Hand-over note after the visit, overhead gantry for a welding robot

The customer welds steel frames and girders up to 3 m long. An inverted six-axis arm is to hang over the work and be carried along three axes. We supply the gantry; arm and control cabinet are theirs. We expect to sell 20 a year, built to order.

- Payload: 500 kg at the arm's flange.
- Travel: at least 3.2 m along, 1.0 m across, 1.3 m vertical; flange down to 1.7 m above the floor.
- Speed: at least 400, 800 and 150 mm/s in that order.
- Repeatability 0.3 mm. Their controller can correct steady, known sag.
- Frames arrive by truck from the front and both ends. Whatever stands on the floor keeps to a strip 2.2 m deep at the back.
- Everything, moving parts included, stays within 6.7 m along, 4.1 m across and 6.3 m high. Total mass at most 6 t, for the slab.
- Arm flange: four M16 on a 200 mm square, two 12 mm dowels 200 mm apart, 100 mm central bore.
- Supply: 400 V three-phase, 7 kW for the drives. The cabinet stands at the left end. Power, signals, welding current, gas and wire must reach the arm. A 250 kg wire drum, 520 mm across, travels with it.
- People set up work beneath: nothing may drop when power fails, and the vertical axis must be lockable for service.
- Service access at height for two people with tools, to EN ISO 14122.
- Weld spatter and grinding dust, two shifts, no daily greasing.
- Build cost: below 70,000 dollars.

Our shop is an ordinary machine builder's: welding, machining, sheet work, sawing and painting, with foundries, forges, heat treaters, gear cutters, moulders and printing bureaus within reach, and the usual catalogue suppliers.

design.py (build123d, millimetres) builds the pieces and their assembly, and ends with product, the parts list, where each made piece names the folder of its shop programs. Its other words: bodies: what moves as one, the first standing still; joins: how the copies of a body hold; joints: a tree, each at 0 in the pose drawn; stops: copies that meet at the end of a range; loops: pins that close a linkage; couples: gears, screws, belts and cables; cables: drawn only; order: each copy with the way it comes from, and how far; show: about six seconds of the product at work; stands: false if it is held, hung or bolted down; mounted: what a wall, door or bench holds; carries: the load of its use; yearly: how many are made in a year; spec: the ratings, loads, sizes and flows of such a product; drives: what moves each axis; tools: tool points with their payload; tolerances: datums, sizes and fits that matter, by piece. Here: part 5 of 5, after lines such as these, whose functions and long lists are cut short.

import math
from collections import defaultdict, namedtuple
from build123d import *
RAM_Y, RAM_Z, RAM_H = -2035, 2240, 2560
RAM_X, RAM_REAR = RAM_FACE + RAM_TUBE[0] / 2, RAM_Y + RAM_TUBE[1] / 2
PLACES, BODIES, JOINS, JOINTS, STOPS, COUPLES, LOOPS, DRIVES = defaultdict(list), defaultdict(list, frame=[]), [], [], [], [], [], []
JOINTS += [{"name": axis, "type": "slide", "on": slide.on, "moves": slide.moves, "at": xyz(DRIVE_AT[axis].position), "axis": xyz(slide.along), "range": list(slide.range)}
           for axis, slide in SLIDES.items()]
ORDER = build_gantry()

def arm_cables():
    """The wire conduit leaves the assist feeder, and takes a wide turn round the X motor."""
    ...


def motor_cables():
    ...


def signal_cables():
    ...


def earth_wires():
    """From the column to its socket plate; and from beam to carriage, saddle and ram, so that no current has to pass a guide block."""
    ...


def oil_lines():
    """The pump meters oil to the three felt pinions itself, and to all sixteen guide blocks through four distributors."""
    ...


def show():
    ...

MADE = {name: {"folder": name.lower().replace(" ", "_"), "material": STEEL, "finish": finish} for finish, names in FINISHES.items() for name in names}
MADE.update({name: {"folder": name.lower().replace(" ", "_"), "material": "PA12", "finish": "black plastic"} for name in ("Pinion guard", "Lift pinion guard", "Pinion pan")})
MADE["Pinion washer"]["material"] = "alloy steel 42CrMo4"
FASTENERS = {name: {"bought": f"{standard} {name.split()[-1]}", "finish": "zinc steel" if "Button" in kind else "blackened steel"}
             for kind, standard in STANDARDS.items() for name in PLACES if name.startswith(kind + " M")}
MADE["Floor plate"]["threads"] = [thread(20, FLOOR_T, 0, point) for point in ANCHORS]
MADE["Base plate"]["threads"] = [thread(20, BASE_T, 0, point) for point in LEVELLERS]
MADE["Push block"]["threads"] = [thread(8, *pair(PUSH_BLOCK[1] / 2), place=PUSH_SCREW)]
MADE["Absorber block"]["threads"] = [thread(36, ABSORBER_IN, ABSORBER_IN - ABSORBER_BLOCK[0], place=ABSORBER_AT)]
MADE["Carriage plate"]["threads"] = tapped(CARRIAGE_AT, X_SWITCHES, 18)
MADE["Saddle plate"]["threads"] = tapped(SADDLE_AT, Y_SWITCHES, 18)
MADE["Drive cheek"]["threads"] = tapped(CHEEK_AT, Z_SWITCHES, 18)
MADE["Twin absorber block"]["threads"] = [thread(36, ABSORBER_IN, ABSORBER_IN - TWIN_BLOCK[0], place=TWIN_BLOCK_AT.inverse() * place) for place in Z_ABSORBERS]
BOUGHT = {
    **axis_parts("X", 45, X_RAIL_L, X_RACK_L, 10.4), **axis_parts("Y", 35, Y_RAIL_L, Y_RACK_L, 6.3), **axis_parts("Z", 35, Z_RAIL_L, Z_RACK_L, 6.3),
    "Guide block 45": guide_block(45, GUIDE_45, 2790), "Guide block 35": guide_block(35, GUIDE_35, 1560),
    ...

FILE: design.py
# Supply: the arm's cabinet, which is left out, takes 400 V three-phase through a lockable main switch and a 16 A breaker, and feeds the left column's sockets.
#   560 V DC bus with braking resistor: three fused servo amplifiers; X and Y 6 A rated, 11 A peak, Z 9 A rated, 12 A peak (each 4 x 2.5 mm2).
#   5 V, 0.2 A from each amplifier: its motor's absolute encoder, by a cable of its own.
#   24 V, fused at 10 A: the three spring-applied brakes (1 A each, from the amplifier's brake output, by a screened pair in the power cable); by two trunks,
#     each to the master socket of its distributor box, the six creep switches (controller inputs), the Z end switch (safety relay), the lubricator
#     (1 A output, level switch input), the ram lock (1 A reversing output, two switch inputs) and the assist feeder (2 A output, on while the arm feeds wire).
#   X and Y creep switches: each also goes to a torque-limit input of its amplifier, which then holds the thrust toward that end to half the rated one.
#   Z end switch: conducts while no flag is under it; once it opens, the safety relay takes the Z drive's torque off and lets its brake close.
#   Ram lock: worked from the floor by a key switch on the cabinet, with Z standing at one of its holes. The safety relay gives Z torque only while the
#     "out" switch is made; the "in" switch lights the lamp that frees the lift drive for service. Without power the pin stays where it is.
#     Held against its spring in a third position, the key bridges "out" switch and end switch and lets Z creep at no more than its rated thrust:
#     up off the pin, so that this is drawn without load, or back off the end switch.
#   Stop button: two break contacts, by the top socket to the safety relay, which brakes all axes, takes their torque off and lets the brakes close.
#     The gates of the cell's fence, which is left out and takes in the ladder, work the same relay. Each has a lock that stays shut without power, is freed
#     only while the ram lock's "in" switch is made, and can always be opened from inside. The ram lock can be drawn only while all gates are shut and locked.
#   Earth: from the site to the terminal on each column, by a strap to the socket plate, through the bare head plates to the beam's pads, and from the left
#     pad by 16 mm2 wires to carriage, saddle and ram. Each power cable has an earth core for its motor.
#   To the seven outlets on the ram: two arm power cables (12 cores each: three motors, earth and a brake pair), the arm's screened encoder cable, the wire
#     feeder's cable (42 V, 5 A), welding current (350 A at 60 % duty, 95 mm2, return by the workpiece), shielding gas, and the wire conduit from the platform.
#     Welding socket and outlet, wire coupling, assist feeder, conduit and wire outlet have insulating bodies: nothing at the electrode's potential touches the frame.
# The beam is a closed box against the boom's twist. For the sag that is left the controller corrects the torch's point: from X, Y and the moment of
#   the arm in its pose it works out the ram's sag and tilt, by stiffnesses that are measured on site, and carries the tilt down over Z and the arm's reach.
product = {
    "name": "Two-column overhead gantry for a welding robot",
    "yearly": 20,
    "pieces": {**MADE, **BOUGHT, **FASTENERS},
    "bodies": dict(BODIES),
    "joins": JOINS,
    "joints": JOINTS,
    "stops": STOPS,
    "loops": LOOPS,
    "couples": COUPLES,
    "drives": DRIVES,
    "tools": [{"on": "Ram foot-1", "at": [RAM_X, RAM_Y, RAM_Z], "payload_kg": 500}],  # the arm's weight is taken at its flange
    "carries": [{"on": ["Ram foot-1"], "newtons": 5000}],
    "cables": [*motor_cables(), *arm_cables(), *signal_cables(), *earth_wires(), *oil_lines()],
    "order": ORDER,
    "show": show(),
    "stands": False,
    "mounted": ["Floor plate-1", "Floor plate-2", "Ladder foot-1", "Ladder foot-2"],  # their anchors in the concrete are the site's, and are left off
    "tolerances": {"together": [["Saddle plate", "Drive cheek"], ["Head plate", "Beam pad"], ["Boom foot", "Carriage plate"]]},  # dowel holes, reamed through both once they are bolted
    "spec": {"grams": 4560000, "volts": 400, "watts": 7000},
}
